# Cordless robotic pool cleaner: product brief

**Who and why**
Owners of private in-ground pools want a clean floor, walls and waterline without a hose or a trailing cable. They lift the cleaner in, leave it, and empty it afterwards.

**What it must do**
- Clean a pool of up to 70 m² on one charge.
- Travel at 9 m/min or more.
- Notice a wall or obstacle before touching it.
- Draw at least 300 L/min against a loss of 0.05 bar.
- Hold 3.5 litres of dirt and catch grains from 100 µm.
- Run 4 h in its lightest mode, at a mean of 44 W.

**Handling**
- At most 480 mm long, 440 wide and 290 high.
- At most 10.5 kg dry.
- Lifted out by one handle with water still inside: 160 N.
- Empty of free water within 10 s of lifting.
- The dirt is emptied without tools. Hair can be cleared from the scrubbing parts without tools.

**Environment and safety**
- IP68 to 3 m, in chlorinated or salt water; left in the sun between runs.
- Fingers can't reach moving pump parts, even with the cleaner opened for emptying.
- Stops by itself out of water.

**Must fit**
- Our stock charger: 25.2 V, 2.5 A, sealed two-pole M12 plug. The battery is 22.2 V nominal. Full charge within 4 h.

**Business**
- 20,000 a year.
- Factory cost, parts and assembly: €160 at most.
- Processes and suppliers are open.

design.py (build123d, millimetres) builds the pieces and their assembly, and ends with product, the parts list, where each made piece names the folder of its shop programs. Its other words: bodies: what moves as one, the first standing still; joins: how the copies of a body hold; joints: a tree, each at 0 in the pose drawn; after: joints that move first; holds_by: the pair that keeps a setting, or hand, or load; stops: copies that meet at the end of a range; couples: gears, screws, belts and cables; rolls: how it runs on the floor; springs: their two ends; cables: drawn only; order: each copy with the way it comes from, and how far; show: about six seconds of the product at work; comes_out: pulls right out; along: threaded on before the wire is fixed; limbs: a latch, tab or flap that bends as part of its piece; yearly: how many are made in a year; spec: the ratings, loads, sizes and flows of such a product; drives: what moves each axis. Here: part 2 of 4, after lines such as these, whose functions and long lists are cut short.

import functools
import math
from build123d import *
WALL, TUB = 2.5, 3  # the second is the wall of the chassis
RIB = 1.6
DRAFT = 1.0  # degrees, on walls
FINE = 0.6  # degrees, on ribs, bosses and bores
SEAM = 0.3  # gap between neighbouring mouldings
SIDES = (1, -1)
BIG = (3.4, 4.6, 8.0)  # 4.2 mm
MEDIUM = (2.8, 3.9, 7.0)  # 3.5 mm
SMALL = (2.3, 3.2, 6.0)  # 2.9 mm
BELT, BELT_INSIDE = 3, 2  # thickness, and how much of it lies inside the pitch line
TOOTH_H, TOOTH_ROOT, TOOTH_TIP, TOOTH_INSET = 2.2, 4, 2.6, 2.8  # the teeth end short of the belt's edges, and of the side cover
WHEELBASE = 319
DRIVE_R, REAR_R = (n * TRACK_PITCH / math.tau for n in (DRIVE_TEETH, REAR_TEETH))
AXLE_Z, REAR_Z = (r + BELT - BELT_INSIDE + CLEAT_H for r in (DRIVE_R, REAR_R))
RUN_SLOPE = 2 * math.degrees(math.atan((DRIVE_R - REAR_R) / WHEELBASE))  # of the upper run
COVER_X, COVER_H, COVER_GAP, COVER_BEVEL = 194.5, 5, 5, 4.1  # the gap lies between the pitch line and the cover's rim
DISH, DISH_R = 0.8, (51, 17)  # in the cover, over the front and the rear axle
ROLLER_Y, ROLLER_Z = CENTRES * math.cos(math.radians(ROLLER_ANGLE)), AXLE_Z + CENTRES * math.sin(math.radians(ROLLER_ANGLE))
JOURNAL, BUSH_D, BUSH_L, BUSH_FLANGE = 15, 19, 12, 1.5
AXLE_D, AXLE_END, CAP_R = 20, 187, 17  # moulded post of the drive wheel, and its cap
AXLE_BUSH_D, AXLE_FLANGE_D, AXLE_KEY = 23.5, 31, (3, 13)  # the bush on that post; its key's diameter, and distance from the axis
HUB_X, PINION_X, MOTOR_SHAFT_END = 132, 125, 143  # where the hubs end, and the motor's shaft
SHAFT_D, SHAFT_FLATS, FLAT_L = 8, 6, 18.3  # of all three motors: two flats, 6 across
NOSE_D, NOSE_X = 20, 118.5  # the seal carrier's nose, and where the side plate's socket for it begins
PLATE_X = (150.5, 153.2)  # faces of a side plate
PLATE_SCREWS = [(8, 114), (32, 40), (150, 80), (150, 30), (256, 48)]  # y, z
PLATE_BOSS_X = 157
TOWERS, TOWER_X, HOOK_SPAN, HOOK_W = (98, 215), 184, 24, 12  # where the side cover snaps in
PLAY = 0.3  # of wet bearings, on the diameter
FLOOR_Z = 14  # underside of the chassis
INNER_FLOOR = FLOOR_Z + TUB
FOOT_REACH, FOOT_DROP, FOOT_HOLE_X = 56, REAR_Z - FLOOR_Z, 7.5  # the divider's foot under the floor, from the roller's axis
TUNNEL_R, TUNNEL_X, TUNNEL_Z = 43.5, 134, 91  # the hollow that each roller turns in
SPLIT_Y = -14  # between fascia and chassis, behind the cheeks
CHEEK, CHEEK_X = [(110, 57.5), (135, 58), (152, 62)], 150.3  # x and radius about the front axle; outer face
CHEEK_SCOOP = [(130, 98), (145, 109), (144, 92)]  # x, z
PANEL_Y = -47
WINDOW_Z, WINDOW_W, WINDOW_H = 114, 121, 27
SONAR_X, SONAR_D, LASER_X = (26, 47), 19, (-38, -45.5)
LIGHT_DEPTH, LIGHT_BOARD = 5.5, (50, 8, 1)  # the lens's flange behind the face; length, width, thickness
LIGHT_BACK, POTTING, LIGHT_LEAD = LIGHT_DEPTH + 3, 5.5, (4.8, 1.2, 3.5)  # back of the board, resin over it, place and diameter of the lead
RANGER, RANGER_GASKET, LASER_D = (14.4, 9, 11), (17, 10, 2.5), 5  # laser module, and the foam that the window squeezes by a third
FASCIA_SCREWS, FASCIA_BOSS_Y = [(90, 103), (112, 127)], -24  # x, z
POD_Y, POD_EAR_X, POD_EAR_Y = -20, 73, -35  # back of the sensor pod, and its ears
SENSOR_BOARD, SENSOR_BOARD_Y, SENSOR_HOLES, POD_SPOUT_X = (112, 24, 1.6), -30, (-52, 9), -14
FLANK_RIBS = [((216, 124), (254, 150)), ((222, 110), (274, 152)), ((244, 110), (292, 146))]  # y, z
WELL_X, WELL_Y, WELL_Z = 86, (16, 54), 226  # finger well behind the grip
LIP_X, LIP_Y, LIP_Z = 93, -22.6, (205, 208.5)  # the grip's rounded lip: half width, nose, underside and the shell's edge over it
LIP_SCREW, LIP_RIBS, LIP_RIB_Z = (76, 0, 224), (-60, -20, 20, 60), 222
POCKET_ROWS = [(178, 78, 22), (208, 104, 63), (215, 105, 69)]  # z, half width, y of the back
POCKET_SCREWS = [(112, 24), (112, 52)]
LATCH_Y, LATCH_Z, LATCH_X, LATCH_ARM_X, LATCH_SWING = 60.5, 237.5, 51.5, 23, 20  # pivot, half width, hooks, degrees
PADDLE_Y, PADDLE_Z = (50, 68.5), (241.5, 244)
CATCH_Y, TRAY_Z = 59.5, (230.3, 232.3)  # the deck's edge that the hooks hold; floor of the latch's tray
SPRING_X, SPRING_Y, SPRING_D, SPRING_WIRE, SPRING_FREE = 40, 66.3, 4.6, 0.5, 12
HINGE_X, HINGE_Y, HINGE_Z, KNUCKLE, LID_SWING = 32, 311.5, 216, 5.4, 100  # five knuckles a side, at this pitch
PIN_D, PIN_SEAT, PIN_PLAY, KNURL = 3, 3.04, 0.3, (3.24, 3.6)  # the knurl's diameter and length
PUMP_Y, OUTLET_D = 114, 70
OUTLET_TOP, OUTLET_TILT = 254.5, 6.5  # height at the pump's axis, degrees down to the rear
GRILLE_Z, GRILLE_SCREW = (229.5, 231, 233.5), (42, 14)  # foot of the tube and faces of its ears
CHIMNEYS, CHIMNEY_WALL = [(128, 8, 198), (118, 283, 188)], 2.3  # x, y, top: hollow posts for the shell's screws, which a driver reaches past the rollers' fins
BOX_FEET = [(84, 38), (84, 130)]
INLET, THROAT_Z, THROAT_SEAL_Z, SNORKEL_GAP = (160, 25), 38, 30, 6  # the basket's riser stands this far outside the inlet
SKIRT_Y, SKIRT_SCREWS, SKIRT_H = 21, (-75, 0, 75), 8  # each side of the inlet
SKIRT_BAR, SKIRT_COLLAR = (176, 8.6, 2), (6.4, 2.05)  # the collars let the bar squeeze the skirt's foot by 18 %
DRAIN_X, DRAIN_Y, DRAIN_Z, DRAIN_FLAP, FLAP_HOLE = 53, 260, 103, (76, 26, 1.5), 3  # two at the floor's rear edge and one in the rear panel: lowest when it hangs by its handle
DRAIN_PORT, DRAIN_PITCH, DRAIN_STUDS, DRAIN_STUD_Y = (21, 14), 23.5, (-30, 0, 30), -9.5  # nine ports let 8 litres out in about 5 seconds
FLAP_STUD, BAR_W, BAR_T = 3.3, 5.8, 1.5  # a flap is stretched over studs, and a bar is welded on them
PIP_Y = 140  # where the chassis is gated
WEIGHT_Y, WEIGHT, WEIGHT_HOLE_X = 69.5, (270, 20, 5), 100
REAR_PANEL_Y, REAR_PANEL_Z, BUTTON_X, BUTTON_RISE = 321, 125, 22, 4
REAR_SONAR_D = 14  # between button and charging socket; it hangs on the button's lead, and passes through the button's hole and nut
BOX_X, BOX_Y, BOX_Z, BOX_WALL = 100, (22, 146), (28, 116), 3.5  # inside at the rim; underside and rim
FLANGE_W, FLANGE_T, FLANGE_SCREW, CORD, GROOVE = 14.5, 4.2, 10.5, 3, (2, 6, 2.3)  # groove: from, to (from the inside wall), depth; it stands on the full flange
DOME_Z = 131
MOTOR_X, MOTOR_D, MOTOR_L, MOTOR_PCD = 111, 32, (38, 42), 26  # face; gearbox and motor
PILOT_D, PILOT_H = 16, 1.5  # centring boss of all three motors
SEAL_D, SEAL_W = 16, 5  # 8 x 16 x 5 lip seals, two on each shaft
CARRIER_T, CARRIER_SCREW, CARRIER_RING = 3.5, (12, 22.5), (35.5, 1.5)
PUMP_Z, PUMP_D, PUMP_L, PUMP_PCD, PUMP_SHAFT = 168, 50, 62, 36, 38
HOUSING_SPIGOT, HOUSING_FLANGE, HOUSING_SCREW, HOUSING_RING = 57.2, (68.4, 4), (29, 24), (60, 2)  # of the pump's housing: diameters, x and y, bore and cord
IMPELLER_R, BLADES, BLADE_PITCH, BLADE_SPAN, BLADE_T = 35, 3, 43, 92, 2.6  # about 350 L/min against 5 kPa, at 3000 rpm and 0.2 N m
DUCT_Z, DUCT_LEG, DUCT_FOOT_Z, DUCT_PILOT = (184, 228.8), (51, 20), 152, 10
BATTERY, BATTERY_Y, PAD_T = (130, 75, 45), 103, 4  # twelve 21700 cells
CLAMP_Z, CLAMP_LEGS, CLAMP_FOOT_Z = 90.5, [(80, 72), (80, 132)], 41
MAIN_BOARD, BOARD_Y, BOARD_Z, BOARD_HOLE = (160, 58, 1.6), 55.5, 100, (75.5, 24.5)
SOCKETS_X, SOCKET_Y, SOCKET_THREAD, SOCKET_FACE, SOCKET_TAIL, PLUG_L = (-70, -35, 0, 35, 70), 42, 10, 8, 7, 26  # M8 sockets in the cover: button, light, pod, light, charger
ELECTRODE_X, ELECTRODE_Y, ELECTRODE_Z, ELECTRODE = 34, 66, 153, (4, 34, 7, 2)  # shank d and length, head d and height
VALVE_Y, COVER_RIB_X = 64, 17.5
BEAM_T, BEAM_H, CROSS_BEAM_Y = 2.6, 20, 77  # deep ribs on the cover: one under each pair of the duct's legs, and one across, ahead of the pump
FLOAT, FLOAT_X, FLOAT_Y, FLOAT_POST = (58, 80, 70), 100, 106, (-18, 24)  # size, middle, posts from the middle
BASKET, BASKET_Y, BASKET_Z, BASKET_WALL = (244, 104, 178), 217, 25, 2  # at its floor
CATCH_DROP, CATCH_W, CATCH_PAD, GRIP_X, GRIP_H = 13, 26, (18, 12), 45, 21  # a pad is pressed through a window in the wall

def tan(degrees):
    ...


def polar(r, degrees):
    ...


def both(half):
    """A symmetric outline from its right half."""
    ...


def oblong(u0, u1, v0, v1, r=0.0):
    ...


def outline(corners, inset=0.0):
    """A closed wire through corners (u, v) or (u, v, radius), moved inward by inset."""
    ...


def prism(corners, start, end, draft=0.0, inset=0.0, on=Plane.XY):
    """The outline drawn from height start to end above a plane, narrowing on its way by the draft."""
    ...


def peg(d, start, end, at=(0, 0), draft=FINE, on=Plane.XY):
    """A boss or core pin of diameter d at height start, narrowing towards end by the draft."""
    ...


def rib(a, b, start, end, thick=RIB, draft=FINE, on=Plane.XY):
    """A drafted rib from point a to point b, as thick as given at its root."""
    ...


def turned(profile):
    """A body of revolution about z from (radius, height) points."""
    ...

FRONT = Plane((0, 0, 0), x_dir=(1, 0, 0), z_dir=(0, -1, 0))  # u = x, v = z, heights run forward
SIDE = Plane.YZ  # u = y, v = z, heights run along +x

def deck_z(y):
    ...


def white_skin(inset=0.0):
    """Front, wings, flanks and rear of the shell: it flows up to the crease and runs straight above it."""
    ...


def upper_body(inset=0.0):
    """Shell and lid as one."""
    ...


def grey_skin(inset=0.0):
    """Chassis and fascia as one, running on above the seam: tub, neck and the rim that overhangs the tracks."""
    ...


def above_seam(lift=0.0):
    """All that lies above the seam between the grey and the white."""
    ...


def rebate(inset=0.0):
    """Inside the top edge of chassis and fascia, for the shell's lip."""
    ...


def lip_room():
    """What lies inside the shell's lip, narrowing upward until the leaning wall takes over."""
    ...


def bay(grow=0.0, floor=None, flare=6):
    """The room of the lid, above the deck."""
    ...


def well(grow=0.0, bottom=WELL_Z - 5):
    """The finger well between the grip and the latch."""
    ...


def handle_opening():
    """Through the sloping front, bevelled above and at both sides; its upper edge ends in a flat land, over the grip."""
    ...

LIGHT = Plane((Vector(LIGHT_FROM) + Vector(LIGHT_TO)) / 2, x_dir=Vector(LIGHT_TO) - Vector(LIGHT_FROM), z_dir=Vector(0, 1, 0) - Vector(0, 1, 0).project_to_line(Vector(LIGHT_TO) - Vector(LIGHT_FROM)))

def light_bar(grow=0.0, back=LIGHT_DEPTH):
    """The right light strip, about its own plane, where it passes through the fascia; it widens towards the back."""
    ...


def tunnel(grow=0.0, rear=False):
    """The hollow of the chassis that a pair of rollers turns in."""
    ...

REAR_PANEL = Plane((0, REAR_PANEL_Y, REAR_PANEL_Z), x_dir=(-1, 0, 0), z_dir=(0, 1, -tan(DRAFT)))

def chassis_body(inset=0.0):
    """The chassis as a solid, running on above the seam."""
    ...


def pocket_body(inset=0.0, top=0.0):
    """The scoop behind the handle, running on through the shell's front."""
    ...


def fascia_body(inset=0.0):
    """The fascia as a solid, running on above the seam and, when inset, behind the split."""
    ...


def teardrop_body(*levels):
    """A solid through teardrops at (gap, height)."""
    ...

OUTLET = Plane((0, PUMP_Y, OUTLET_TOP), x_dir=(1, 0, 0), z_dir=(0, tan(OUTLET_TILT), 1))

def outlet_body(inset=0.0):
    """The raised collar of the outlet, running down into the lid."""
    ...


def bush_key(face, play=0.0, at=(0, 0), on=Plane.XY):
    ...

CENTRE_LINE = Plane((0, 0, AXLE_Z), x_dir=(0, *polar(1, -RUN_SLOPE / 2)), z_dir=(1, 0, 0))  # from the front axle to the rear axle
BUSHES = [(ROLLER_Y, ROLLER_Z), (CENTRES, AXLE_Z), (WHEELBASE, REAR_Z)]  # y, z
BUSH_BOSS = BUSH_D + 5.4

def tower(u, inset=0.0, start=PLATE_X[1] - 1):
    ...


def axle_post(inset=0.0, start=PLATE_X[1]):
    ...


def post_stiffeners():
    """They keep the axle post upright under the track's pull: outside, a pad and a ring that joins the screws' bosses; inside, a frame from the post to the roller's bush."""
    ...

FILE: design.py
def make_right_side_plate():
    """Carries the axle post, three bushes, the rails that back the track, and the cover. The pinion's boss runs on over the seal carrier's nose,
    and so holds the motor in line with its bush but for its edge"""
    inner, outer = PLATE_X
    rail_gap = BELT_INSIDE + TOOTH_H + 0.6
    with BuildPart() as plate:
        add(CENTRE_LINE * teardrop_body((rail_gap - 0.1, inner), (rail_gap, outer)))
        for s in SIDES:
            rail = [(u, s * (DRIVE_R - rail_gap - 1.7 - u * math.sin(math.radians(RUN_SLOPE / 2))) / math.cos(math.radians(RUN_SLOPE / 2))) for u in (42, 290)]
            add(rib(*rail, outer - 1, COVER_X, WALL + 0.3, on=CENTRE_LINE))
            for u in (72, 125, 180, 236, 278):
                v = rail[0][1] + (rail[1][1] - rail[0][1]) * (u - 42) / 248
                add(rib((u, v), (u, v - s * 11), outer - 1, outer + 22, 2, on=CENTRE_LINE))
        add([axle_post(), *[tower(u) for u in TOWERS]])
        add(post_stiffeners())
        add([peg(BIG[2] + 5.6, outer - 1, PLATE_BOSS_X + WALL, at, on=SIDE) for at in PLATE_SCREWS])
        add([peg(BUSH_BOSS, inner + 1, end, at, on=SIDE) for at, end in zip(BUSHES, (HUB_X + 0.4, NOSE_X, HUB_X + 0.4))])
        add([axle_post(WALL, inner), *[tower(u, WALL, inner) for u in TOWERS]], mode=Mode.SUBTRACT)
        add(peg(BIG[2], AXLE_END - 1, AXLE_END - 13, (0, AXLE_Z), on=SIDE))
        add([peg(BIG[0] + 0.15, AXLE_END, AXLE_END - 14, (0, AXLE_Z), on=SIDE), *[peg(BIG[1], inner, 165, at, 0, SIDE) for at in PLATE_SCREWS]], mode=Mode.SUBTRACT)
        add([peg(BIG[2] + 0.5, inner, PLATE_BOSS_X, at, on=SIDE) for at in PLATE_SCREWS], mode=Mode.SUBTRACT)
        add([peg(BUSH_D - 0.08, outer, PINION_X, at, on=SIDE) for at in BUSHES] + [bush_key(outer, 0.15, at, SIDE) for at in BUSHES], mode=Mode.SUBTRACT)
        add([peg(NOSE_D + PLAY, MOTOR_X + CARRIER_T, PINION_X, BUSHES[1], on=SIDE), peg(NOSE_D + 1.4, NOSE_X, NOSE_X + 1.2, BUSHES[1], 30, SIDE), peg(AXLE_KEY[0] + 0.2, outer, inner, (AXLE_KEY[1], AXLE_Z), 0, SIDE)], mode=Mode.SUBTRACT)
        add([prism(oblong(u - HOOK_W / 2 - 0.3, u + HOOK_W / 2 + 0.3, -HOOK_SPAN / 2, HOOK_SPAN / 2), TOWER_X - 3, TOWER_X, on=CENTRE_LINE) for u in TOWERS], mode=Mode.SUBTRACT)
    return plate.part


def make_left_side_plate():
    with BuildPart() as plate:
        add(make_right_side_plate())
        mirror(about=Plane.YZ, mode=Mode.REPLACE)
    return plate.part


HOOK_CATCH = TOWER_X - WALL - COVER_X - 0.1


def make_side_cover():
    """A bevelled teardrop with a shallow dish over each axle, and four snap hooks behind it."""
    span = math.hypot(WHEELBASE, AXLE_Z - REAR_Z)
    leg = HOOK_SPAN / 2 - 0.15
    with BuildPart() as cover:
        add(teardrop_body((COVER_GAP, 0), (COVER_GAP + 0.1, 2), (COVER_GAP + COVER_BEVEL, COVER_H)))
        add(teardrop_body((COVER_GAP + 2.2, 0), (COVER_GAP + COVER_BEVEL + 0.6, COVER_H - WALL)), mode=Mode.SUBTRACT)
        with BuildSketch(Plane.XZ):
            with BuildLine():
                TangentArc((0, COVER_H - DISH), (DISH_R[0], COVER_H), tangent=(1, 0))
                Polyline((DISH_R[0], COVER_H), (0, COVER_H), (0, COVER_H - DISH))
            make_face()
        revolve(axis=Axis.Z, mode=Mode.SUBTRACT)
        with Locations((span, 0, COVER_H)):
            add(turned([(0, 0), (DISH_R[1], 0), (DISH_R[1] - 2, -DISH), (0, -DISH)]), mode=Mode.SUBTRACT)
        for u in TOWERS:  # hooks, whose barbs catch by half a millimetre and let go when the cover is prised off
            for s in SIDES:
                hook = [(leg + 1.1, 3), (leg + 0.85, -1), (leg, HOOK_CATCH + 4), (leg, HOOK_CATCH), (leg + 0.7, HOOK_CATCH), (leg + 0.7, HOOK_CATCH - 1.1), (leg - 0.4, HOOK_CATCH - 4), (leg - 1.2, HOOK_CATCH - 4), (leg - 1.4, 3)]
                add(prism([(s * v, w) for v, w in hook], u - 10, u + 10, on=SIDE).intersect(prism(oblong(u - HOOK_W / 2, u + HOOK_W / 2, -20, 20), 3, -20, FINE)))
    return cover.part


# ---------------------------------------------------------------- chassis, fascia, shell and lid, built where they stand
def mirrored(points):
    return [(s * p[0], *p[1:]) for p in points for s in SIDES]


def pilot(screw, mouth, floor, at=(0, 0), on=Plane.XY):
    """The cored hole for a thread-forming screw."""
    return peg(screw[0] + 0.12, mouth, floor, at, on=on)


def within(body, shapes):
    """What lies of the shapes inside a body: bosses and ribs that grow out of a curved wall."""
    return Compound(shapes).intersect(body).solids()


def chimney(x, y, top, inset=0.0):
    return peg(16.4 - 2 * inset, top - 1.2 * inset, 40, (x, y), -FINE)


def flank_rib(a, b):
    """A low swelling on the right rear flank that runs out at both ends."""
    ends = [max((p for p, _ in grey_skin().find_intersection_points(Axis((0, y, z), (1, 0, 0)))), key=lambda p: p.X) for y, z in (a, ((a[0] + b[0]) / 2, (a[1] + b[1]) / 2), b)]
    length, way = (ends[2] - ends[0]).length, (ends[2] - ends[0]).normalized()
    spindle = Wire([Edge.make_three_point_arc((4.6, 0, -length / 2), (7.2, 0, 0), (4.6, 0, length / 2)), *Wire.make_polygon([(4.6, 0, length / 2), (0, 0, length / 2), (0, 0, -length / 2), (4.6, 0, -length / 2)], close=False).edges()])
    return Plane(ends[1] - Vector(5.3, 0, 0), x_dir=Vector(-1, 0, 0) - Vector(-1, 0, 0).project_to_line(way), z_dir=way) * Solid.revolve(Face(spindle), 360, Axis.Z)


def throat(inset=0.0, start=FLOOR_Z):
    return prism(oblong(-INLET[0] / 2, INLET[0] / 2, BASKET_Y - INLET[1] / 2, BASKET_Y + INLET[1] / 2, 5), start, THROAT_Z, DRAFT, inset)


DIVIDER_SCREWS = [(s * FOOT_HOLE_X, y, z - FOOT_DROP) for y, z in ((ROLLER_Y + FOOT_REACH, ROLLER_Z), (WHEELBASE - FOOT_REACH, REAR_Z)) for s in SIDES]
SKIRT_HOLES = [(x, BASKET_Y + s * SKIRT_Y) for s in SIDES for x in SKIRT_SCREWS]
# each drain's plane lies on the chassis's outside, with z pointing out and y to the flap's free edge
DRAINS = [*[Plane((s * DRAIN_X, DRAIN_Y, FLOOR_Z), x_dir=(-1, 0, 0), z_dir=(0, 0, -1)) for s in SIDES], Plane(REAR_PANEL.from_local_coords((0, DRAIN_Z - REAR_PANEL_Z)), x_dir=(1, 0, 0), z_dir=REAR_PANEL.z_dir)]
CLIP_Y, CLIP_X, CLIP_Z = (BASKET_Y - 39, BASKET_Y + 39), 139.5, 96  # ribs that guide the basket, with a notch for the cables to the rear


def flank_holes():
    """Through the right flank: for the pinion's bush and the side plate's screws."""
    return [peg(BUSH_BOSS + 0.5, 156, 143, BUSHES[1], on=SIDE), *[pilot(BIG, PLATE_BOSS_X, 143, at, SIDE) for at in PLATE_SCREWS]]


def bulkhead_holes():
    return [peg(BIG[1] + 0.3, -FASCIA_BOSS_Y, 9, at, on=FRONT) for at in mirrored(FASCIA_SCREWS)]


def panel_holes():
    return [peg(d, -4, 1, (x, BUTTON_RISE), 0, REAR_PANEL) for x, d in ((BUTTON_X, 16.2), (0, REAR_SONAR_D + 0.1), (-BUTTON_X, 12.2))]


def drain_ports(drain):
    w, h = DRAIN_PORT
    return [prism(oblong(k * DRAIN_PITCH - w / 2, k * DRAIN_PITCH + w / 2, 2.5 - h / 2, 2.5 + h / 2, 3), 0.5, -TUB - 0.2, DRAFT, on=drain) for k in (-1, 0, 1)]


def throat_guides():
    """Ribs round the throat: they carry its seal, and their slopes centre the basket."""
    fin = prism([(1, FLOOR_Z + 1), (SNORKEL_GAP - 0.3, FLOOR_Z + 1), (SNORKEL_GAP - 0.5, THROAT_SEAL_Z - 3), (3.2, THROAT_SEAL_Z), (1, THROAT_SEAL_Z)], -2, 2, on=FRONT)
    fin = fin.intersect(rib((0, 0), (9, 0), FLOOR_Z + 1, THROAT_SEAL_Z + 1, 2)).solid()
    places = [(x, s * INLET[1] / 2, 90 * s) for x in (-60, -20, 20, 60) for s in SIDES] + [(s * INLET[0] / 2, 0, 90 - 90 * s) for s in SIDES]
    return [Pos(x, BASKET_Y + y) * Rot(0, 0, turn) * fin for x, y, turn in places]


def make_chassis():
    """The grey tub. Its floor"""
    floor = INNER_FLOOR
    with BuildPart() as chassis:
        add(chassis_body())
        swellings = [flank_rib(*ends) for ends in FLANK_RIBS] + [peg(BIG[2] + 0.35, 147, PLATE_BOSS_X, at, on=SIDE) for at in PLATE_SCREWS]
        add(swellings + [s.mirror(Plane.YZ) for s in swellings])
        add(above_seam(), mode=Mode.SUBTRACT)
        add(chassis_body(TUB), mode=Mode.SUBTRACT)
        add(rebate(), mode=Mode.SUBTRACT)
        add(prism(both([(26, 102, 5), (32, 135, 4), (114, 135, 5), (118, 190)]), 5, 20, on=FRONT), mode=Mode.SUBTRACT)  # cable way over the bulkhead
        add([peg(9.4, -SPLIT_Y - 1, -FASCIA_BOSS_Y, at, on=FRONT) for at in mirrored(FASCIA_SCREWS)])
        posts = [chimney(*at).cut(tunnel(1), tunnel(1, rear=True)) for at in mirrored(CHIMNEYS)]
        add(posts + [peg(BIG[2] + 4, top - 1, top + 2, (x, y)) for x, y, top in mirrored(CHIMNEYS)])
        add([chimney(*at, CHIMNEY_WALL) for at in mirrored(CHIMNEYS)] + [peg(BIG[2] + 0.4, top, top + 2, (x, y), -8) for x, y, top in mirrored(CHIMNEYS)], mode=Mode.SUBTRACT)
        # floor: throat, bosses, and ribs with gaps for the water to run aft
        add([throat(-2, floor - 1), *throat_guides()])
        add([peg(MEDIUM[2], floor - 1, BASKET_Z, at[:2]) for at in SKIRT_HOLES + DIVIDER_SCREWS])
        _, y, z = DIVIDER_SCREWS[0]  # the front divider's foot is let into the floor
        add([prism(oblong(-15.5, 15.5, y - 9, y + 10.5), floor - 1, z + TUB, DRAFT), *[peg(14.6, floor - 1, floor + 2, at) for at in mirrored(BOX_FEET)]])
        add(prism(oblong(-12.5, 12.5, y - 14, y + 7.5), FLOOR_Z, z, DRAFT), mode=Mode.SUBTRACT)
        add([rib((s * a, y), (s * b, y), floor - 1, floor + 6) for y in (58, 114, 153) for a, b in ((6, 108), (122, 147)) for s in SIDES] + [rib((x, 168), (x, 250), floor - 1, BASKET_Z) for x in (-104, 104)])
        for y in CLIP_Y:
            add([rib((s * (BASKET[0] / 2 + 3.5), y), (s * 147.5, y), floor - 1, CLIP_Z + 3, 3) for s in SIDES])
            add([prism(oblong(s * CLIP_X - 2.3, s * CLIP_X + 2.3, CLIP_Z - 2.4, CLIP_Z + 9, 2), -y - 3, -y + 3, on=FRONT) for s in SIDES], mode=Mode.SUBTRACT)
        add([peg(FLAP_STUD, -1, DRAIN_FLAP[2] + BAR_T, (u, DRAIN_STUD_Y), 0, drain) for drain in DRAINS for u in DRAIN_STUDS])
        add(peg(7, FLOOR_Z + 1, FLOOR_Z - 3, (0, PIP_Y), 5))  # gate pip
        add([throat(), *[port for drain in DRAINS for port in drain_ports(drain)]], mode=Mode.SUBTRACT)
        holes = [pilot(MEDIUM, FLOOR_Z, BASKET_Z, at) for at in SKIRT_HOLES] + [pilot(MEDIUM, z, BASKET_Z, (x, y)) for x, y, z in DIVIDER_SCREWS]
        holes += [peg(BIG[1], FLOOR_Z, floor, at, 0) for at in mirrored([(WEIGHT_HOLE_X, WEIGHT_Y)])] + [peg(BIG[1], top - 4, top, (x, y), 0) for x, y, top in mirrored(CHIMNEYS)]
        holes += [hole for at in mirrored(BOX_FEET) for hole in (peg(5.4, FLOOR_Z, floor, at, 0), peg(10.4, floor, floor + 2, at, -8))]  # wide, so that the box can follow the side plates
        add(holes, mode=Mode.SUBTRACT)
        add([*flank_holes(), *[h.mirror(Plane.YZ) for h in flank_holes()], *bulkhead_holes(), *panel_holes()], mode=Mode.SUBTRACT)
    return chassis.part


def stadium(grow=0.0):
    """The outline of the sensor window, as x and z."""
    return oblong(-WINDOW_W / 2 - grow, WINDOW_W / 2 + grow, WINDOW_Z - WINDOW_H / 2 - grow, WINDOW_Z + WINDOW_H / 2 + grow, WINDOW_H / 2 + grow - 0.5)


def bush_notch():
    """In the right cheek, open to the rear, for the roller's bearing."""
    r = BUSH_BOSS / 2 + 0.5
    return prism([(ROLLER_Y - r, ROLLER_Z - r, r - 1), (0, ROLLER_Z - r - 1), (0, ROLLER_Z + r + 1), (ROLLER_Y - r, ROLLER_Z + r, r - 1)], 128, 156, on=SIDE)


def cheek_scoop():
    """The small triangular dent in the right cheek."""
    radius = lambda x: CHEEK[1][1] + max(x - CHEEK[1][0], 0) * (CHEEK[2][1] - CHEEK[1][1]) / (CHEEK[2][0] - CHEEK[1][0])
    corners = [Vector(x, -math.sqrt(radius(x) ** 2 - (z - AXLE_Z) ** 2), z) for x, z in CHEEK_SCOOP]
    middle = sum(corners, Vector()) / 3
    floor = [middle + (c - middle) * 0.7 + Vector(0, 0.9, 0) for c in corners]
    return Solid.make_loft([Wire.make_polygon(floor), Wire.make_polygon([middle + (c - middle) * 1.5 - Vector(0, 3, 0) for c in corners])], ruled=True)


def roller_bevel():
    return prism([(PANEL_Y - 0.4, 97.5), (PANEL_Y + 1.9, TUNNEL_Z - 0.5), (PANEL_Y - 0.4, TUNNEL_Z - 0.5)], -118, 118, on=SIDE)


def make_fascia():
    """The grey front with its cheeks, sunken panel and slots for the lights."""
    back = -PANEL_Y - WALL
    with BuildPart() as fascia:
        add(fascia_body())
        add(above_seam(), mode=Mode.SUBTRACT)
        add(fascia_body(WALL), mode=Mode.SUBTRACT)
        add(rebate(), mode=Mode.SUBTRACT)
        webs = [rib((s * 126, TUNNEL_Z + 1.7), (s * 152, TUNNEL_Z + 1.7), SEAM - SPLIT_Y, 70, 1.3, -FINE, FRONT) for s in SIDES]  # they shut the cheeks, so that no water passes the filter by
        add(within(fascia_body(WALL / 2), webs + [peg(BIG[2], -FASCIA_BOSS_Y, 60, at, -FINE, FRONT) for at in mirrored(FASCIA_SCREWS)]))
        add(within(fascia_body(WALL), [pilot(BIG, -FASCIA_BOSS_Y, 60, at, FRONT) for at in mirrored(FASCIA_SCREWS)]), mode=Mode.SUBTRACT)
        add([peg(SMALL[2], -POD_EAR_Y, back + 1, (s * POD_EAR_X, WINDOW_Z), -FINE, FRONT) for s in SIDES])
        add([pilot(SMALL, -POD_EAR_Y, back, (s * POD_EAR_X, WINDOW_Z), FRONT) for s in SIDES], mode=Mode.SUBTRACT)
        add(prism(stadium(0.2), back, back + WALL + 1, on=FRONT), mode=Mode.SUBTRACT)
        add(roller_bevel(), mode=Mode.SUBTRACT)
        cuts = [LIGHT * light_bar(0.05, LIGHT_DEPTH + 1), bush_notch(), cheek_scoop()]
        add(cuts + [c.mirror(Plane.YZ) for c in cuts], mode=Mode.SUBTRACT)
    return fascia.part


def light_tray(start, end):
    """The room for the light board and its resin."""
    length, width, thick = LIGHT_BOARD
    return prism(oblong(-length / 2, length / 2, -width / 2, width / 2), start, end, -FINE, -0.1 - (start - LIGHT_BACK + thick) * tan(FINE))


def make_right_light_lens():
    """Flush with the fascia; its back is a deep tray in which the light board is potted."""
    length, width, thick = LIGHT_BOARD
    rim = LIGHT_BACK + POTTING + 0.5
    with BuildPart() as lens:
        add(light_bar())
        add(LIGHT.location.inverse() * grey_skin(), mode=Mode.INTERSECT)
        add(prism(oblong(-length / 2 - 2, length / 2 + 3, -width / 2 - 1.5, width / 2 + 1.5, 1.5), LIGHT_DEPTH, rim, FINE))
        add(light_tray(LIGHT_BACK - thick, rim), mode=Mode.SUBTRACT)
        add(prism(oblong(-length / 2 + 1, length / 2 - 1, -width / 2 + 0.8, width / 2 - 0.8, 1), LIGHT_DEPTH + 1, LIGHT_DEPTH + 2), mode=Mode.SUBTRACT)
        add(prism(oblong(-length / 2 + 2, length / 2 - 2, -1.3, 1.3, 1), LIGHT_DEPTH + 1, LIGHT_DEPTH - 2, DRAFT), mode=Mode.SUBTRACT)
    return lens.part


def make_left_light_lens():
    with BuildPart() as lens:
        add(make_right_light_lens())
        mirror(about=Plane.XZ, mode=Mode.REPLACE)
    return lens.part


def make_light_potting():
    """Resin, poured over the board's back, the solder joints and the end of the lead's jacket"""
    with BuildPart() as resin:
        add(light_tray(LIGHT_BACK, LIGHT_BACK + POTTING))
        add(peg(LIGHT_LEAD[2], LIGHT_BACK, LIGHT_BACK + POTTING, LIGHT_LEAD[:2], 0), mode=Mode.SUBTRACT)
    return resin.part


POD_FACE = -PANEL_Y - WALL - 2  # where the pod is welded to the window, ahead of y = 0


def make_sensor_window():
    """Tinted; the two sonars sit in it, and the laser looks through two thin spots."""
    with BuildPart() as window:
        add(prism(stadium(3.5), POD_FACE, POD_FACE + 2, on=FRONT))
        add(prism(stadium(), POD_FACE + 2, -PANEL_Y - 0.3, DRAFT, on=FRONT))
        add(prism(stadium(1.1), POD_FACE, POD_FACE - 1.2, 3, on=FRONT).cut(prism(stadium(-0.3), POD_FACE, POD_FACE - 1.2, -3, on=FRONT)))  # a tongue locates it in the pod
        add(prism(stadium(-2), POD_FACE, POD_FACE + 1.8, DRAFT, on=FRONT), mode=Mode.SUBTRACT)
        add([peg(SONAR_D + 0.1, POD_FACE, -PANEL_Y, (x, WINDOW_Z), 0, FRONT) for x in SONAR_X], mode=Mode.SUBTRACT)
        add([peg(LASER_D, -PANEL_Y - 0.3, -PANEL_Y - 1.1, (x, WINDOW_Z), 20, FRONT) for x in LASER_X], mode=Mode.SUBTRACT)
    return window.part


LASER_EYES = [(x - sum(LASER_X) / 2, 0) for x in LASER_X]


def make_ranger_gasket():
    """Black foam between the laser ranger and the window, which keeps the window's reflection from the receiver"""
    with BuildPart() as gasket:
        with BuildSketch():
            RectangleRounded(*RANGER_GASKET[:2], 2)
            with Locations(*LASER_EYES):
                Circle(LASER_D / 2, mode=Mode.SUBTRACT)
        extrude(amount=RANGER_GASKET[2])
    return gasket.part


def pod_body(inset=0.0, start=POD_FACE):
    return prism(stadium(3.2), start, -POD_Y + inset, DRAFT, inset, on=FRONT)


def make_sensor_pod():
    """The dry cup behind the window, with a spout in which its cable is potted"""
    with BuildPart() as pod:
        add(pod_body())
        for s in SIDES:
            add(prism(oblong(s * 59, s * (POD_EAR_X + 5), WINDOW_Z - 5, WINDOW_Z + 5, 4), -POD_EAR_Y, -POD_EAR_Y - WALL, on=FRONT))
        add(peg(9.5, -POD_Y + 1, -POD_Y - 8, (POD_SPOUT_X, WINDOW_Z), on=FRONT))
        add(pod_body(2), mode=Mode.SUBTRACT)
        add([peg(SMALL[2] - 0.5, -POD_Y + 1, -SENSOR_BOARD_Y, (x, WINDOW_Z), on=FRONT) for x in SENSOR_HOLES])
        add([pilot(SMALL, -SENSOR_BOARD_Y, -POD_Y + 1.3, (x, WINDOW_Z), FRONT) for x in SENSOR_HOLES] + [peg(5.4, -POD_Y + 2, -POD_Y - 8, (POD_SPOUT_X, WINDOW_Z), on=FRONT)], mode=Mode.SUBTRACT)
        add([peg(SMALL[1], -POD_EAR_Y, -POD_EAR_Y - WALL, (s * POD_EAR_X, WINDOW_Z), 0, FRONT) for s in SIDES], mode=Mode.SUBTRACT)
    return pod.part


@functools.cache
def shell_body(inset=0.0):
    """The shell as a solid, running on below the seam."""
    with BuildPart() as body:
        add(upper_body(inset))
        add(bay(inset), mode=Mode.SUBTRACT)
    return body.part


POCKET_TOP = POCKET_ROWS[-1][0]
HANDLE_SCREWS = mirrored([*[(x, y, POCKET_TOP) for x, y in POCKET_SCREWS], LIP_SCREW])
DECK_OPENING = oblong(-131.5, 131.5, BASKET_Y - 60, BASKET_Y + 60, 12)
GRILLE_HOLES = mirrored([GRILLE_SCREW, (GRILLE_SCREW[0], -GRILLE_SCREW[1])])
GRILLE_BOSSES, GRILLE_PILOT_Z = [(x, PUMP_Y + y) for x, y in GRILLE_HOLES], GRILLE_Z[1] - 8
SHELL_KNUCKLES, LID_KNUCKLES = ([s * (HINGE_X + k * KNUCKLE) for s in SIDES for k in places] for places in ((-2, 0, 2), (-1, 1)))


def hinge_hole(d):
    """For the right pin."""
    return peg(d, HINGE_X - 3 * KNUCKLE, HINGE_X + 3 * KNUCKLE, (HINGE_Y, HINGE_Z), 0, SIDE)


def make_shell():
    """The white shell with the handle."""
    with BuildPart() as shell:
        add(shell_body())
        add(above_seam(SEAM), mode=Mode.INTERSECT)
        add(rebate(0.2).cut(above_seam(SEAM + 1)))
        for x in SHELL_KNUCKLES:
            lug = prism([(HINGE_Y - 4.9, 188), (HINGE_Y + 4.9, 188), (HINGE_Y + 4.2, HINGE_Z + 4.2, 4), (HINGE_Y - 4.2, HINGE_Z + 4.2, 4)], x - KNUCKLE, x + KNUCKLE, on=SIDE)
            add(lug.intersect(rib((x, 300), (x, 320), 188, 225, KNUCKLE - 0.2)))
        add(shell_body(WALL).intersect(lip_room()), mode=Mode.SUBTRACT)
        add([peg(SMALL[2] + 0.2, deck_z(y) - WALL / 2, end, (x, y)) for x, y in GRILLE_BOSSES for end in (GRILLE_Z[1], GRILLE_PILOT_Z - 2)])
        add([pilot(SMALL, GRILLE_Z[1], GRILLE_PILOT_Z, at) for at in GRILLE_BOSSES], mode=Mode.SUBTRACT)
        _, x, y = POCKET_ROWS[-1]
        plan = [(-x, -70), (x, -70), (x, y, 22), (-x, y, 22)]
        skirt = prism(plan, POCKET_TOP + SEAM, 250, -FINE, 0.8).cut(prism(plan, POCKET_TOP + SEAM, 250, FINE, 2.2))
        add(within(shell_body(WALL / 2), [skirt]))
        add(within(shell_body(WALL / 2), [well(2.2, WELL_Z)]))
        add(within(shell_body(WALL / 2), [rib((u, -25), (u, WELL_Y[0] - 0.8), LIP_RIB_Z, 245, 1.2, -FINE) for u in LIP_RIBS]))  # the grip bears on them
        bosses = [peg(BIG[2], top, 250, (x, y), -FINE) for x, y, top in mirrored(CHIMNEYS)] + [peg(MEDIUM[2], z, 250, (x, y), -FINE) for x, y, z in HANDLE_SCREWS]
        gussets = [rib((x, y + 3), (x, y + 15), top + 3, 250, 1.3, -FINE) for x, y, top in mirrored(CHIMNEYS)]
        keepers = [rib((x, FLOAT_Y - 16), (x, FLOAT_Y + 16), DOME_Z + FLOAT[2] - 0.3, 250, 1.3, -FINE) for x, _ in mirrored([(FLOAT_X + s * 15, 0) for s in SIDES])]  # they hold the floats down
        add(within(shell_body(WALL / 2), bosses))
        add(within(shell_body(WALL / 2), gussets + keepers))
        add(within(shell_body(WALL), [pilot(BIG, top, 250, (x, y)) for x, y, top in mirrored(CHIMNEYS)] + [pilot(MEDIUM, z, 250, (x, y)) for x, y, z in HANDLE_SCREWS]), mode=Mode.SUBTRACT)
        add([well(), handle_opening()], mode=Mode.SUBTRACT)
        add([prism(DECK_OPENING, 205, 230), peg(OUTLET_D + 9, 215, 235, (0, PUMP_Y), 0), prism(oblong(-LATCH_ARM_X - 5, LATCH_ARM_X + 5, 45, CATCH_Y), 220, 235)], mode=Mode.SUBTRACT)
        add([hinge_hole(PIN_SEAT), hinge_hole(PIN_SEAT).mirror(Plane.YZ)], mode=Mode.SUBTRACT)
    return shell.part


def grip_body(inset=0.0):
    """The underside of the handle, from the lip back to the finger well, running on through the shell's front."""
    under, top = LIP_Z[0], WELL_Z - SEAM + inset
    section = prism([(LIP_Y + 0.7, top + 5), (LIP_Y, under, 3), (WELL_Y[0] + 1.6, under, 10), (WELL_Y[0] + 2.2, top + 5)], -100, 100, inset=inset, on=SIDE)
    return section.intersect(prism(both([(LIP_X - 0.2, under, 3), (LIP_X + 0.2, top + inset)]), -50, 50, inset=inset, on=FRONT)).solid()


def make_handle_grip():
    """Closes the handle from below, round where the fingers hook. Behind its lip it is"""
    x, y, seat = LIP_SCREW
    with BuildPart() as grip:
        add(grip_body())
        add(grip_body(WALL), mode=Mode.SUBTRACT)
        add(within(grip_body(WALL / 2), [rib((u, -25), (u, WELL_Y[0] + 1), LIP_Z[0], LIP_RIB_Z) for u in LIP_RIBS]))
        add([peg(12.4, LIP_Z[0] + 1, seat, (s * x, y)) for s in SIDES])
        add([hole for s in SIDES for hole in (peg(8, LIP_Z[0], seat - WALL, (s * x, y)), peg(MEDIUM[1], seat - WALL, seat, (s * x, y), 0))], mode=Mode.SUBTRACT)
        add(prism(oblong(-100, 100, -40, 0), LIP_Z[1] - SEAM, 230).cut(white_skin(WALL + SEAM)), mode=Mode.SUBTRACT)
    return grip.part


def make_handle_pocket():
    """The dark scoop that the fingers reach into."""
    with BuildPart() as pocket:
        add(pocket_body())
        add([prism(oblong(s * 100, s * (POCKET_SCREWS[0][0] + 5), POCKET_SCREWS[0][1] - 6, POCKET_SCREWS[1][1] + 6, 4), POCKET_TOP - WALL, POCKET_TOP) for s in SIDES])
        add([prism(oblong(s * 90, s * 106, 44, POCKET_SCREWS[1][1] + 6), POCKET_TOP - WALL, POCKET_TOP) for s in SIDES])
        add(pocket_body(2.2, 0.5), mode=Mode.SUBTRACT)
        add(white_skin(WALL + SEAM), mode=Mode.INTERSECT)
        add([peg(MEDIUM[1], POCKET_TOP - WALL, POCKET_TOP, at, 0) for at in mirrored(POCKET_SCREWS)] + [peg(4, 175, 182, (x, 8), 0) for x in (-40, 40)], mode=Mode.SUBTRACT)
    return pocket.part


@functools.cache
def lid_body(inset=0.0):
    """The lid with its outlet as a solid; with an inset it runs on below the deck."""
    with BuildPart() as body:
        add(upper_body(inset))
        add(bay(-SEAM - 0.85 * inset, -1, 3) if inset else bay(-SEAM), mode=Mode.INTERSECT)
        add(outlet_body(inset))
    return body.part


def tray(grow=0.0):
    """The recess in the lid's front edge that the latch lies in."""
    return prism(oblong(-LATCH_X - 0.6, LATCH_X + 0.6, 40, PADDLE_Y[1] + 2.2), TRAY_Z[0] if grow else TRAY_Z[1], 256, -DRAFT, -grow)


def latch_holes():
    """For the right pin: its seat, and the way to it through the lid's front wall."""
    return [peg(PIN_SEAT, LATCH_X - 1, LATCH_X + 8, (LATCH_Y, LATCH_Z), 0, SIDE), peg(4, LATCH_X + 8, 100, (LATCH_Y, LATCH_Z), -FINE, SIDE)]


LID_LUG = [(-10, -4.7), (0, -5.5), (5.1, -5.7), (11.9, 0), (3, 7.4, 6), (-34, 9.4), (-34, 2)]  # about the hinge; the tail stops on the shell's back

def make_lid():
    """The dark lid with the raised outlet."""
    with BuildPart() as lid:
        add(lid_body())
        for x in LID_KNUCKLES:
            lug = prism([(HINGE_Y + p[0], HINGE_Z + p[1], *p[2:]) for p in LID_LUG], x - KNUCKLE, x + KNUCKLE, on=SIDE)
            add(lug.intersect(rib((x, 270), (x, 330), HINGE_Z - 7, 230, KNUCKLE + 0.1)))
        add(lid_body(WALL), mode=Mode.SUBTRACT)
        add(within(lid_body(WALL / 2), [tray(2)]))
        for s in SIDES:  # the cheeks that carry the latch's pins
            side = prism([(47, TRAY_Z[0] + 1), (66, TRAY_Z[0]), (66, 242.6), (50, 242.6, 7)], s * LATCH_X, s * (LATCH_X + 8), on=SIDE)
            add(side.intersect(rib((s * (LATCH_X + 2.6), 40), (s * (LATCH_X + 2.6), 70), 229, 245, 4.2, 0)))
        add([tray(), prism(oblong(-LATCH_X - 0.6, LATCH_X + 0.6, 40, CATCH_Y - 0.2), 225, 235)], mode=Mode.SUBTRACT)
        add([peg(3, TRAY_Z[1] - 1, TRAY_Z[1] + 3.5, (s * SPRING_X, SPRING_Y), 3) for s in SIDES])
        grip = BASKET_Z + BASKET[2] + BASKET_WALL + GRIP_H + 1  # a rib runs on from each knuckle, and keeps the basket's handle down
        spine = prism([(160, 246), (180, grip), (BASKET_Y + 11, grip), (255, deck_z(255) + 0.6), (HINGE_Y - 6, deck_z(HINGE_Y - 6) + 0.6), (HINGE_Y - 6, 246)], -60, 60, on=SIDE)
        spines = within(spine, [rib((x, 150), (x, HINGE_Y), 208, 247, RIB, -FINE) for x in LID_KNUCKLES])
        roots = within(spine, [rib((x, HINGE_Y - 36), (x, HINGE_Y), 208, 247, KNUCKLE - 0.6, -FINE) for x in LID_KNUCKLES])  # the knuckles run on under the skin
        add(within(lid_body(WALL / 2), spines))
        add(within(lid_body(WALL / 2), roots))
        add(peg(OUTLET_D + 1.6, 235, 265, (0, PUMP_Y)), mode=Mode.SUBTRACT)  # swings clear of the grille
        holes = [*latch_holes(), hinge_hole(PIN_D + PIN_PLAY)]
        add(holes + [h.mirror(Plane.YZ) for h in holes], mode=Mode.SUBTRACT)
    return lid.part


VANE_Z = 243


def make_outlet_grille():
    """A tube up into the outlet, with vanes that straighten the jet. It is screwed to the deck, and keeps fingers out with the lid open too"""
    foot, under, over = GRILLE_Z
    with BuildPart() as grille:
        add([peg(OUTLET_D + 0.1, over, 262), peg(2 * IMPELLER_R + 6, foot, over, draft=0)])
        add([prism(oblong(s * 30, s * (GRILLE_SCREW[0] + 4), -GRILLE_SCREW[1] - 4, GRILLE_SCREW[1] + 4, 3.5), under, over) for s in SIDES])
        add([peg(OUTLET_D - 3.9, VANE_Z, end, draft=-0.8) for end in (foot, 262)] + [peg(2 * IMPELLER_R + 1.6, foot, over, draft=40)], mode=Mode.SUBTRACT)
        with PolarLocations(0, 6):
            add(rib((3.1, 0), (OUTLET_D / 2 - 1.2, 0), VANE_Z, 262, 1.5))
        add([turned([(r - 0.6, VANE_Z), (r + 0.6, VANE_Z), (r + 0.4, 262), (r - 0.4, 262)]) for r in (3.1, 9.2, 15.3, 21.4, 27.5)])
        add(prism(oblong(-50, 50, -50, 50), -0.8, 20, on=Plane((0, 0, OUTLET_TOP), x_dir=(1, 0, 0), z_dir=OUTLET.z_dir)), mode=Mode.SUBTRACT)
        add([peg(SMALL[1], under, over, at, 0) for at in GRILLE_HOLES], mode=Mode.SUBTRACT)
    return grille.part


HOOK_Z = deck_z(CATCH_Y) - WALL - 0.5


def make_latch():
    """A paddle with two hooks under it; lifting its front edge swings them off the deck."""
    under, top = PADDLE_Z
    with BuildPart() as latch:
        with BuildSketch(Plane.XY.offset(under)):
            add(Face(outline([(-LATCH_X, PADDLE_Y[0], 4), (LATCH_X, PADDLE_Y[0], 4), (LATCH_X, PADDLE_Y[1], 1), (-LATCH_X, PADDLE_Y[1], 1)])))
        extrude(amount=top - under)
        fillet(latch.edges().group_by(Axis.Z)[-1], 0.9)
        for s in SIDES:
            ear = [(LATCH_Y - 5, under + 1), (LATCH_Y - 3.2, LATCH_Z - 3.4, 2.8), (LATCH_Y + 3.2, LATCH_Z - 3.4, 2.8), (LATCH_Y + 4, under + 1)]
            arm = [(CATCH_Y - 6, under + 1), (CATCH_Y - 4, HOOK_Z - 3.2), (CATCH_Y - 0.5, HOOK_Z - 3.2), (CATCH_Y + 2, HOOK_Z - 0.7), (CATCH_Y + 2, HOOK_Z), (CATCH_Y - 0.2, HOOK_Z), (CATCH_Y - 0.2, under + 1)]
            for shape, x, thick in ((ear, LATCH_X - 2.2, 3.6), (arm, LATCH_ARM_X, 3.8)):
                add(prism(shape, s * x - 3, s * x + 3, on=SIDE).intersect(rib((s * x, 45), (s * x, 75), under + 1, 220, thick)))
            add(peg(3, under + 1, under - 3.2, (s * SPRING_X, SPRING_Y), 3))
            add(peg(PIN_D + PIN_PLAY, s * (LATCH_X - 5), s * (LATCH_X + 1), (LATCH_Y, LATCH_Z), 0, SIDE), mode=Mode.SUBTRACT)
    return latch.part


def make_latch_spring():
    with BuildPart() as spring:
        with BuildSketch():
            Circle(SPRING_D / 2)
            Circle(SPRING_D / 2 - SPRING_WIRE, mode=Mode.SUBTRACT)
        extrude(amount=PADDLE_Z[0] - TRAY_Z[1])
    return spring.part


def make_skirt():
    """A soft blade beside the inlet, on a foot that is screwed under the floor"""
    with BuildPart() as skirt:
        with BuildSketch(SIDE):
            Polygon((-7, 0), (6, 0), (6, -2.5), (-4.5, -2.5), (-5.4, -SKIRT_H), (-6.6, -SKIRT_H), align=None)
        extrude(amount=INLET[0] / 2 + 15, both=True)
        add([peg(SKIRT_COLLAR[0] + 0.1, -3, 1, (x, 0), 0) for x in SKIRT_SCREWS], mode=Mode.SUBTRACT)
    return skirt.part


def make_skirt_bar():
    """Clamps a skirt's foot; countersunk screws draw its collars against the floor, at z = 0"""
    d, high = SKIRT_COLLAR
    with BuildPart() as bar:
        with BuildSketch(Plane.XY.offset(-high)):
            RectangleRounded(*SKIRT_BAR[:2], 3)
        extrude(amount=-SKIRT_BAR[2])
        add([peg(d, -high, 0, (x, 0)) for x in SKIRT_SCREWS])
        add([hole for x in SKIRT_SCREWS for hole in (peg(MEDIUM[1], -5, 0, (x, 0), 0), peg(6.6, -high - SKIRT_BAR[2], -high - 0.6, (x, 0), 45))], mode=Mode.SUBTRACT)
    return bar.part


def make_drain_flap():
    """Suction holds it shut; out of the pool the water's weight opens it"""
    with BuildPart() as flap:
        with BuildSketch():
            RectangleRounded(DRAIN_FLAP[0], DRAIN_FLAP[1], 3)
            with Locations(*[(u, DRAIN_STUD_Y) for u in DRAIN_STUDS]):
                Circle(FLAP_HOLE / 2, mode=Mode.SUBTRACT)
        extrude(amount=DRAIN_FLAP[2])
    return flap.part


def make_drain_bar(studs=DRAIN_STUDS):
    """Holds a flap's fixed edge down"""
    with BuildPart() as bar:
        with BuildSketch():
            RectangleRounded(studs[-1] - studs[0] + 2 * BAR_W, BAR_W, 2)
            with Locations(*[(x, 0) for x in studs]):
                Circle(FLAP_STUD / 2 + 0.02, mode=Mode.SUBTRACT)
        extrude(amount=BAR_T)
    return bar.part


def make_throat_seal():
    """Stretched over the throat; its lip wipes the inside of the basket's riser, so that no dirt passes the filter by"""
    plan, high = oblong(-INLET[0] / 2, INLET[0] / 2, -INLET[1] / 2, INLET[1] / 2, 5), THROAT_Z - THROAT_SEAL_Z
    with BuildPart() as seal:
        add([prism(plan, 0, high, DRAFT, -3.1), prism(plan, 0, 0.8, inset=-SNORKEL_GAP - 0.3)])
        add(prism(plan, 0, high, DRAFT, -1.5), mode=Mode.SUBTRACT)
    return seal.part


def make_trim_weight():
    """With it the robot weighs about 3.5 N in water, and sinks level"""
    with BuildPart() as weight:
        with BuildSketch():
            RectangleRounded(*WEIGHT[:2], 4)
            with GridLocations(2 * WEIGHT_HOLE_X, 0, 2, 1):
                Circle(2, mode=Mode.SUBTRACT)
        extrude(amount=WEIGHT[2])
    return weight.part


def make_socket_cap():
    """Pushed over the charging socket"""
    with BuildPart() as cap:
        add(turned([(5.8, 0), (8, 0), (8, 5), (9.5, 5), (9.5, 7.5), (0, 7.5), (0, 5.5), (5.8, 5.5)]))
    return cap.part


# ---------------------------------------------------------------- the sealed box and the pump
BOX_PLAN = oblong(-BOX_X, BOX_X, *BOX_Y, 4)
BOX_FLOOR = BOX_Z[0] + BOX_WALL
BOX_SCREWS = mirrored([(x, y + s * out) for y, s in zip(BOX_Y, (-1, 1)) for x, out in ((21, FLANGE_SCREW), (64, FLANGE_SCREW), (BOX_X + 6.3, 6.3))] + [(BOX_X + FLANGE_SCREW, y) for y in (69, 110)])
CARRIER_HOLES = [(s * CARRIER_SCREW[0], t * CARRIER_SCREW[1]) for s in SIDES for t in SIDES]
DUCT_LEGS = mirrored([(DUCT_LEG[0], PUMP_Y + s * DUCT_LEG[1]) for s in SIDES])
FLOAT_POSTS = mirrored([(FLOAT_X + FLOAT_POST[0], FLOAT_Y + s * FLOAT_POST[1]) for s in SIDES])
HOUSING_HOLES = mirrored([(HOUSING_SCREW[0], s * HOUSING_SCREW[1]) for s in SIDES])
BOARD_HOLES = mirrored([(BOARD_HOLE[0], s * BOARD_HOLE[1]) for s in SIDES])


def box_body(grow=0.0):
    """The box's room, grown outward."""
    return prism(BOX_PLAN, BOX_Z[1], BOX_FLOOR - grow, DRAFT, -grow)


def motor_port():
    """In the right end wall: the bore that centres the gearbox, the groove of its O-ring, the holes of the carrier's screws."""
    at, (bore, cord) = BUSHES[1], CARRIER_RING
    groove = Plane((MOTOR_X, *at), x_dir=(0, 1, 0), z_dir=(1, 0, 0)) * turned([(bore / 2 - 0.2, 0), (bore / 2 - 0.2, -0.77 * cord), (bore / 2 + 1.3 * cord, -0.77 * cord), (bore / 2 + 1.3 * cord, 0)])
    return [peg(MOTOR_D + 0.6, MOTOR_X, BOX_X - 5, at, on=SIDE), groove, *[pilot(SMALL, MOTOR_X, MOTOR_X - 8, (at[0] + u, at[1] + v), SIDE) for u, v in CARRIER_HOLES]]


def make_motor_box():
    """Two walls on its flange form the O-ring's groove, and the screws' bosses rise between flange and cover."""
    rim, flange, at = BOX_Z[1], BOX_Z[1] - GROOVE[2], BUSHES[1]
    with BuildPart() as box:
        add([box_body(BOX_WALL), prism(BOX_PLAN, flange, flange - FLANGE_T, DRAFT, -FLANGE_W), prism(BOX_PLAN, flange, rim, DRAFT, -GROOVE[1] - 2)])
        seats = [peg(41.6, MOTOR_X, BOX_X - 3, at, -FINE, SIDE), *[peg(SMALL[2], MOTOR_X, BOX_X - 1, (at[0] + u, at[1] + v), -FINE, SIDE) for u, v in CARRIER_HOLES]]
        add(seats + [s.mirror(Plane.YZ) for s in seats])
        add([peg(MEDIUM[2], flange, end, p) for p in BOX_SCREWS for end in (rim, rim - 13)] + [peg(9.2, BOX_Z[0] + 1, INNER_FLOOR, p) for p in mirrored(BOX_FEET)])
        # ribs against three metres of water
        add([rib((-BOX_X, y), (BOX_X, y), BOX_Z[0] + 1, BOX_Z[0] - 4, 2.2) for y in (54, 76, 92, 114)] + [rib((x, BOX_Y[0]), (x, BOX_Y[1]), BOX_Z[0] + 1, BOX_Z[0] - 4.3, 2.2) for x in (-60, -20, 20, 60)])
        add([rib((x, y), (x, y + s * 10), flange - 1, rim - deep, 2.6) for x in (-84, -42, 0, 42, 84) for y, s, deep in zip(BOX_Y, (-1, 1), (36, 56))] + [rib((s * BOX_X, y), (s * (BOX_X + 10), y), flange - 1, rim - 56, 2.6) for s in SIDES for y in (89, 131)])
        add(box_body(), mode=Mode.SUBTRACT)
        path = Pos(0, 0, rim) * outline(BOX_PLAN, -(GROOVE[0] + GROOVE[1]) / 2)
        with BuildSketch(Plane(path @ 0, x_dir=(0, 0, 1), z_dir=path % 0)):
            RectangleRounded(2 * GROOVE[2], GROOVE[1] - GROOVE[0], 0.6)
        sweep(path=path, mode=Mode.SUBTRACT)
        add([peg(MEDIUM[2] + 0.5, BOX_FLOOR - 1, CLAMP_FOOT_Z, p) for p in mirrored(CLAMP_LEGS)])
        x, y = BATTERY[0] / 2 + 1.4, BATTERY[1] / 2 + 1.4  # ribs round the battery
        add([rib((s * x, BATTERY_Y - 20), (s * x, BATTERY_Y + 20), BOX_FLOOR - 1, BOX_FLOOR + 12, 2) for s in SIDES] + [rib((-50, BATTERY_Y + s * y), (50, BATTERY_Y + s * y), BOX_FLOOR - 1, BOX_FLOOR + 12, 2) for s in SIDES])
        add(peg(7, BOX_Z[0] + 1, INNER_FLOOR, (0, sum(BOX_Y) / 2), 5))  # gate pip
        add([pilot(MEDIUM, rim, rim - 13, p) for p in BOX_SCREWS] + [pilot(BIG, INNER_FLOOR, BOX_Z[0] + 0.3, p) for p in mirrored(BOX_FEET)] + [pilot(MEDIUM, CLAMP_FOOT_Z, BOX_FLOOR - 1, p) for p in mirrored(CLAMP_LEGS)], mode=Mode.SUBTRACT)
        add(motor_port() + [s.mirror(Plane.YZ) for s in motor_port()], mode=Mode.SUBTRACT)
    return box.part


SEAL_STACK = PILOT_H + 2 * SEAL_W


def make_seal_carrier():
    """Closes the box's port on an O-ring. Its bore centres the gearmotor and seats two lip seals, whose rubber jackets take up the draft; its nose enters the side plate."""
    tip, end = NOSE_D / 2 - (SEAL_STACK + 0.5 - CARRIER_T) * tan(FINE), SEAL_STACK + 1.5
    with BuildPart() as carrier:
        with BuildSketch():
            RectangleRounded(42, 2 * CARRIER_SCREW[1] + 10, 9)
            with Locations(*CARRIER_HOLES):
                Circle(SMALL[1] / 2, mode=Mode.SUBTRACT)
            with PolarLocations(MOTOR_PCD / 2, 4, 45):
                Circle(1.6, mode=Mode.SUBTRACT)
        extrude(amount=CARRIER_T)
        add(turned([(0, CARRIER_T), (NOSE_D / 2, CARRIER_T), (tip, end - 1), (tip - 0.6, end), (0, end)]))
        add([peg(PILOT_D + 0.1, 0, PILOT_H), peg(SEAL_D, PILOT_H, SEAL_STACK), peg(SHAFT_D + 2, 0, end, draft=0)], mode=Mode.SUBTRACT)
    return carrier.part


PUMP = Plane((0, PUMP_Y, PUMP_Z))
HOUSING_FOOT, HOUSING_TOP, HOUSING_PAD_X = DOME_Z - PUMP_Z, SEAL_STACK + 1, HOUSING_FLANGE[0] / 2 + 0.5


def make_pump_housing(bored=True):
    """A die-cast cup in the pump's stream, which takes the motor's 15 W from its face and cools the air in the box. z = 0 is the motor's face;
    one reamed bore takes the motor's centring boss and two lip seals."""
    foot, (flange, thick), (bore, cord) = HOUSING_FOOT, HOUSING_FLANGE, HOUSING_RING
    inside, flare = PUMP_D / 2 + 0.8, -HOUSING_FOOT * tan(1.5)
    outside, groove = inside + WALL + flare, (bore / 2 - 0.1, bore / 2 + 1.3 * cord, foot + 0.75 * cord)
    section = [(0, 0), (inside, 0, 0.8), (inside + flare + 0.1, foot - 3), (HOUSING_SPIGOT / 2 - 0.5, foot - 3), (HOUSING_SPIGOT / 2 - 0.1, foot - 2.4), (HOUSING_SPIGOT / 2, foot),
               (groove[0] - 0.1, foot), (groove[0], groove[2], 0.4), (groove[1], groove[2], 0.4), (groove[1] + 0.1, foot), (flange / 2, foot), (flange / 2 - 0.2, foot + thick), (outside, foot + thick, 1.5),
               (inside + WALL, BOX_WALL, 3), (SEAL_D / 2 + 3, BOX_WALL, 1.5), (SEAL_D / 2 + 2.7, HOUSING_TOP, 0.8), (0, HOUSING_TOP)]
    with BuildPart() as housing:
        with BuildSketch(Plane.XZ):
            add(Face(outline(section)))
        revolve(axis=Axis.Z)
        for x, y in HOUSING_HOLES:
            add(prism(oblong(groove[1] + 0.5, math.hypot(x, y) + 4.5, -4.5, 4.5, 4), foot, foot + thick, 3), rotation=(0, 0, math.degrees(math.atan2(y, x))))
        add(prism(oblong(groove[1] + 0.5, HOUSING_PAD_X, -5, 5), foot, foot + 2.2, 2))  # gate pad
        add([peg(MEDIUM[1], foot + thick, foot, at, -2) for at in HOUSING_HOLES] + [peg(4.3, BOX_WALL, 0, polar(PUMP_PCD / 2, 45 + 90 * k), -2) for k in range(4)], mode=Mode.SUBTRACT)
        add([peg(SEAL_D, 0, HOUSING_TOP, draft=0), peg(SEAL_D + 1, HOUSING_TOP, HOUSING_TOP - 0.6, draft=45)] if bored else peg(SEAL_D - 1, 0, HOUSING_TOP, draft=2.5), mode=Mode.SUBTRACT)
    return housing.part


def dome(grow=0.0):
    """The room under the box cover, grown outward."""
    return prism(BOX_PLAN, BOX_Z[1], DOME_Z - BOX_WALL + grow, 2, 0.5 - grow)


HOUSING_BOSSES, HOUSING_PILOT_Z = [(x, PUMP_Y + y) for x, y in HOUSING_HOLES], DOME_Z - 10


def make_box_cover():
    """Three deep ribs carry pump and duct, and keep them in line under three metres of water. The bays between the ribs are open at one end,
    so that water runs off; each electrode stands on a post of its own, above them."""
    rim, under = BOX_Z[1], DOME_Z - BOX_WALL
    with BuildPart() as cover:
        add([dome(BOX_WALL), prism(BOX_PLAN, rim, rim + BOX_WALL, inset=-FLANGE_W)])
        add([peg(MEDIUM[2] + 0.5, DOME_Z - 1, DUCT_FOOT_Z, p) for p in DUCT_LEGS] + [peg(8.6, DOME_Z - 1, ELECTRODE_Z, (s * ELECTRODE_X, ELECTRODE_Y)) for s in SIDES])
        for x, y in FLOAT_POSTS:  # crosses that the floats are pushed on
            add([rib((x - u, y - v), (x + u, y + v), DOME_Z - 1, DOME_Z + 28, 2) for u, v in ((5.3, 0), (0, 5.3))])
        beams = [((s * DUCT_LEG[0], BOX_Y[0] - 1), (s * DUCT_LEG[0], BOX_Y[1] + 1)) for s in SIDES] + [((-DUCT_LEG[0], CROSS_BEAM_Y), (DUCT_LEG[0], CROSS_BEAM_Y))]
        add([rib(*ends, DOME_Z - 1, DOME_Z + BEAM_H, BEAM_T) for ends in beams])
        add([rib((s * COVER_RIB_X, BOX_Y[0] - 1), (s * COVER_RIB_X, CROSS_BEAM_Y), DOME_Z - 1, DOME_Z + 7, 2.2) for s in SIDES])
        add(dome(), mode=Mode.SUBTRACT)
        add([peg(MEDIUM[2], under + 1, HOUSING_PILOT_Z - 2, at) for at in HOUSING_BOSSES])
        add([peg(HOUSING_SPIGOT + 0.2, under, DOME_Z, (0, PUMP_Y), -FINE), *[pilot(MEDIUM, DOME_Z, HOUSING_PILOT_Z, at) for at in HOUSING_BOSSES]], mode=Mode.SUBTRACT)
        add([peg(MEDIUM[1], rim, rim + BOX_WALL, p, 0) for p in BOX_SCREWS] + [pilot(MEDIUM, DUCT_FOOT_Z, DUCT_FOOT_Z - DUCT_PILOT, p) for p in DUCT_LEGS], mode=Mode.SUBTRACT)
        add([peg(MEDIUM[0], under, DUCT_FOOT_Z - DUCT_PILOT - WALL, p) for p in DUCT_LEGS], mode=Mode.SUBTRACT)  # the bosses' feet are cored from inside
        add([peg(SOCKET_THREAD + 0.2, under, DOME_Z, (x, SOCKET_Y), 0) for x in SOCKETS_X] + [peg(12.2, under, DOME_Z, (0, VALVE_Y), 0)], mode=Mode.SUBTRACT)
        add([peg(ELECTRODE[0] + 0.1, ELECTRODE_Z, under, (s * ELECTRODE_X, ELECTRODE_Y), -FINE) for s in SIDES], mode=Mode.SUBTRACT)
    return cover.part


def make_electrode():
    """Two of them, potted in the cover, sense the water; inside the box, the shank takes a lead's right-angled 4 mm bullet socket."""
    d, length, head, high = ELECTRODE
    with BuildPart() as pin:
        add(turned([(0, -length), (d / 2 - 0.4, -length), (d / 2, 0.4 - length), (d / 2, 0), (head / 2, 0), (head / 2, high - 0.5), (head / 2 - 0.5, high), (0, high)]))
    return pin.part


def leg_well(at, top, foot, inset=0.0):
    """A hollow leg, with its screw at the bottom."""
    return peg(12.4 - 2 * inset, foot + 1.25 * inset, top, at, -FINE)


CLAMP_WINDOW = (22, 50, 88, 118)  # x and y of the windows that the leads come up through
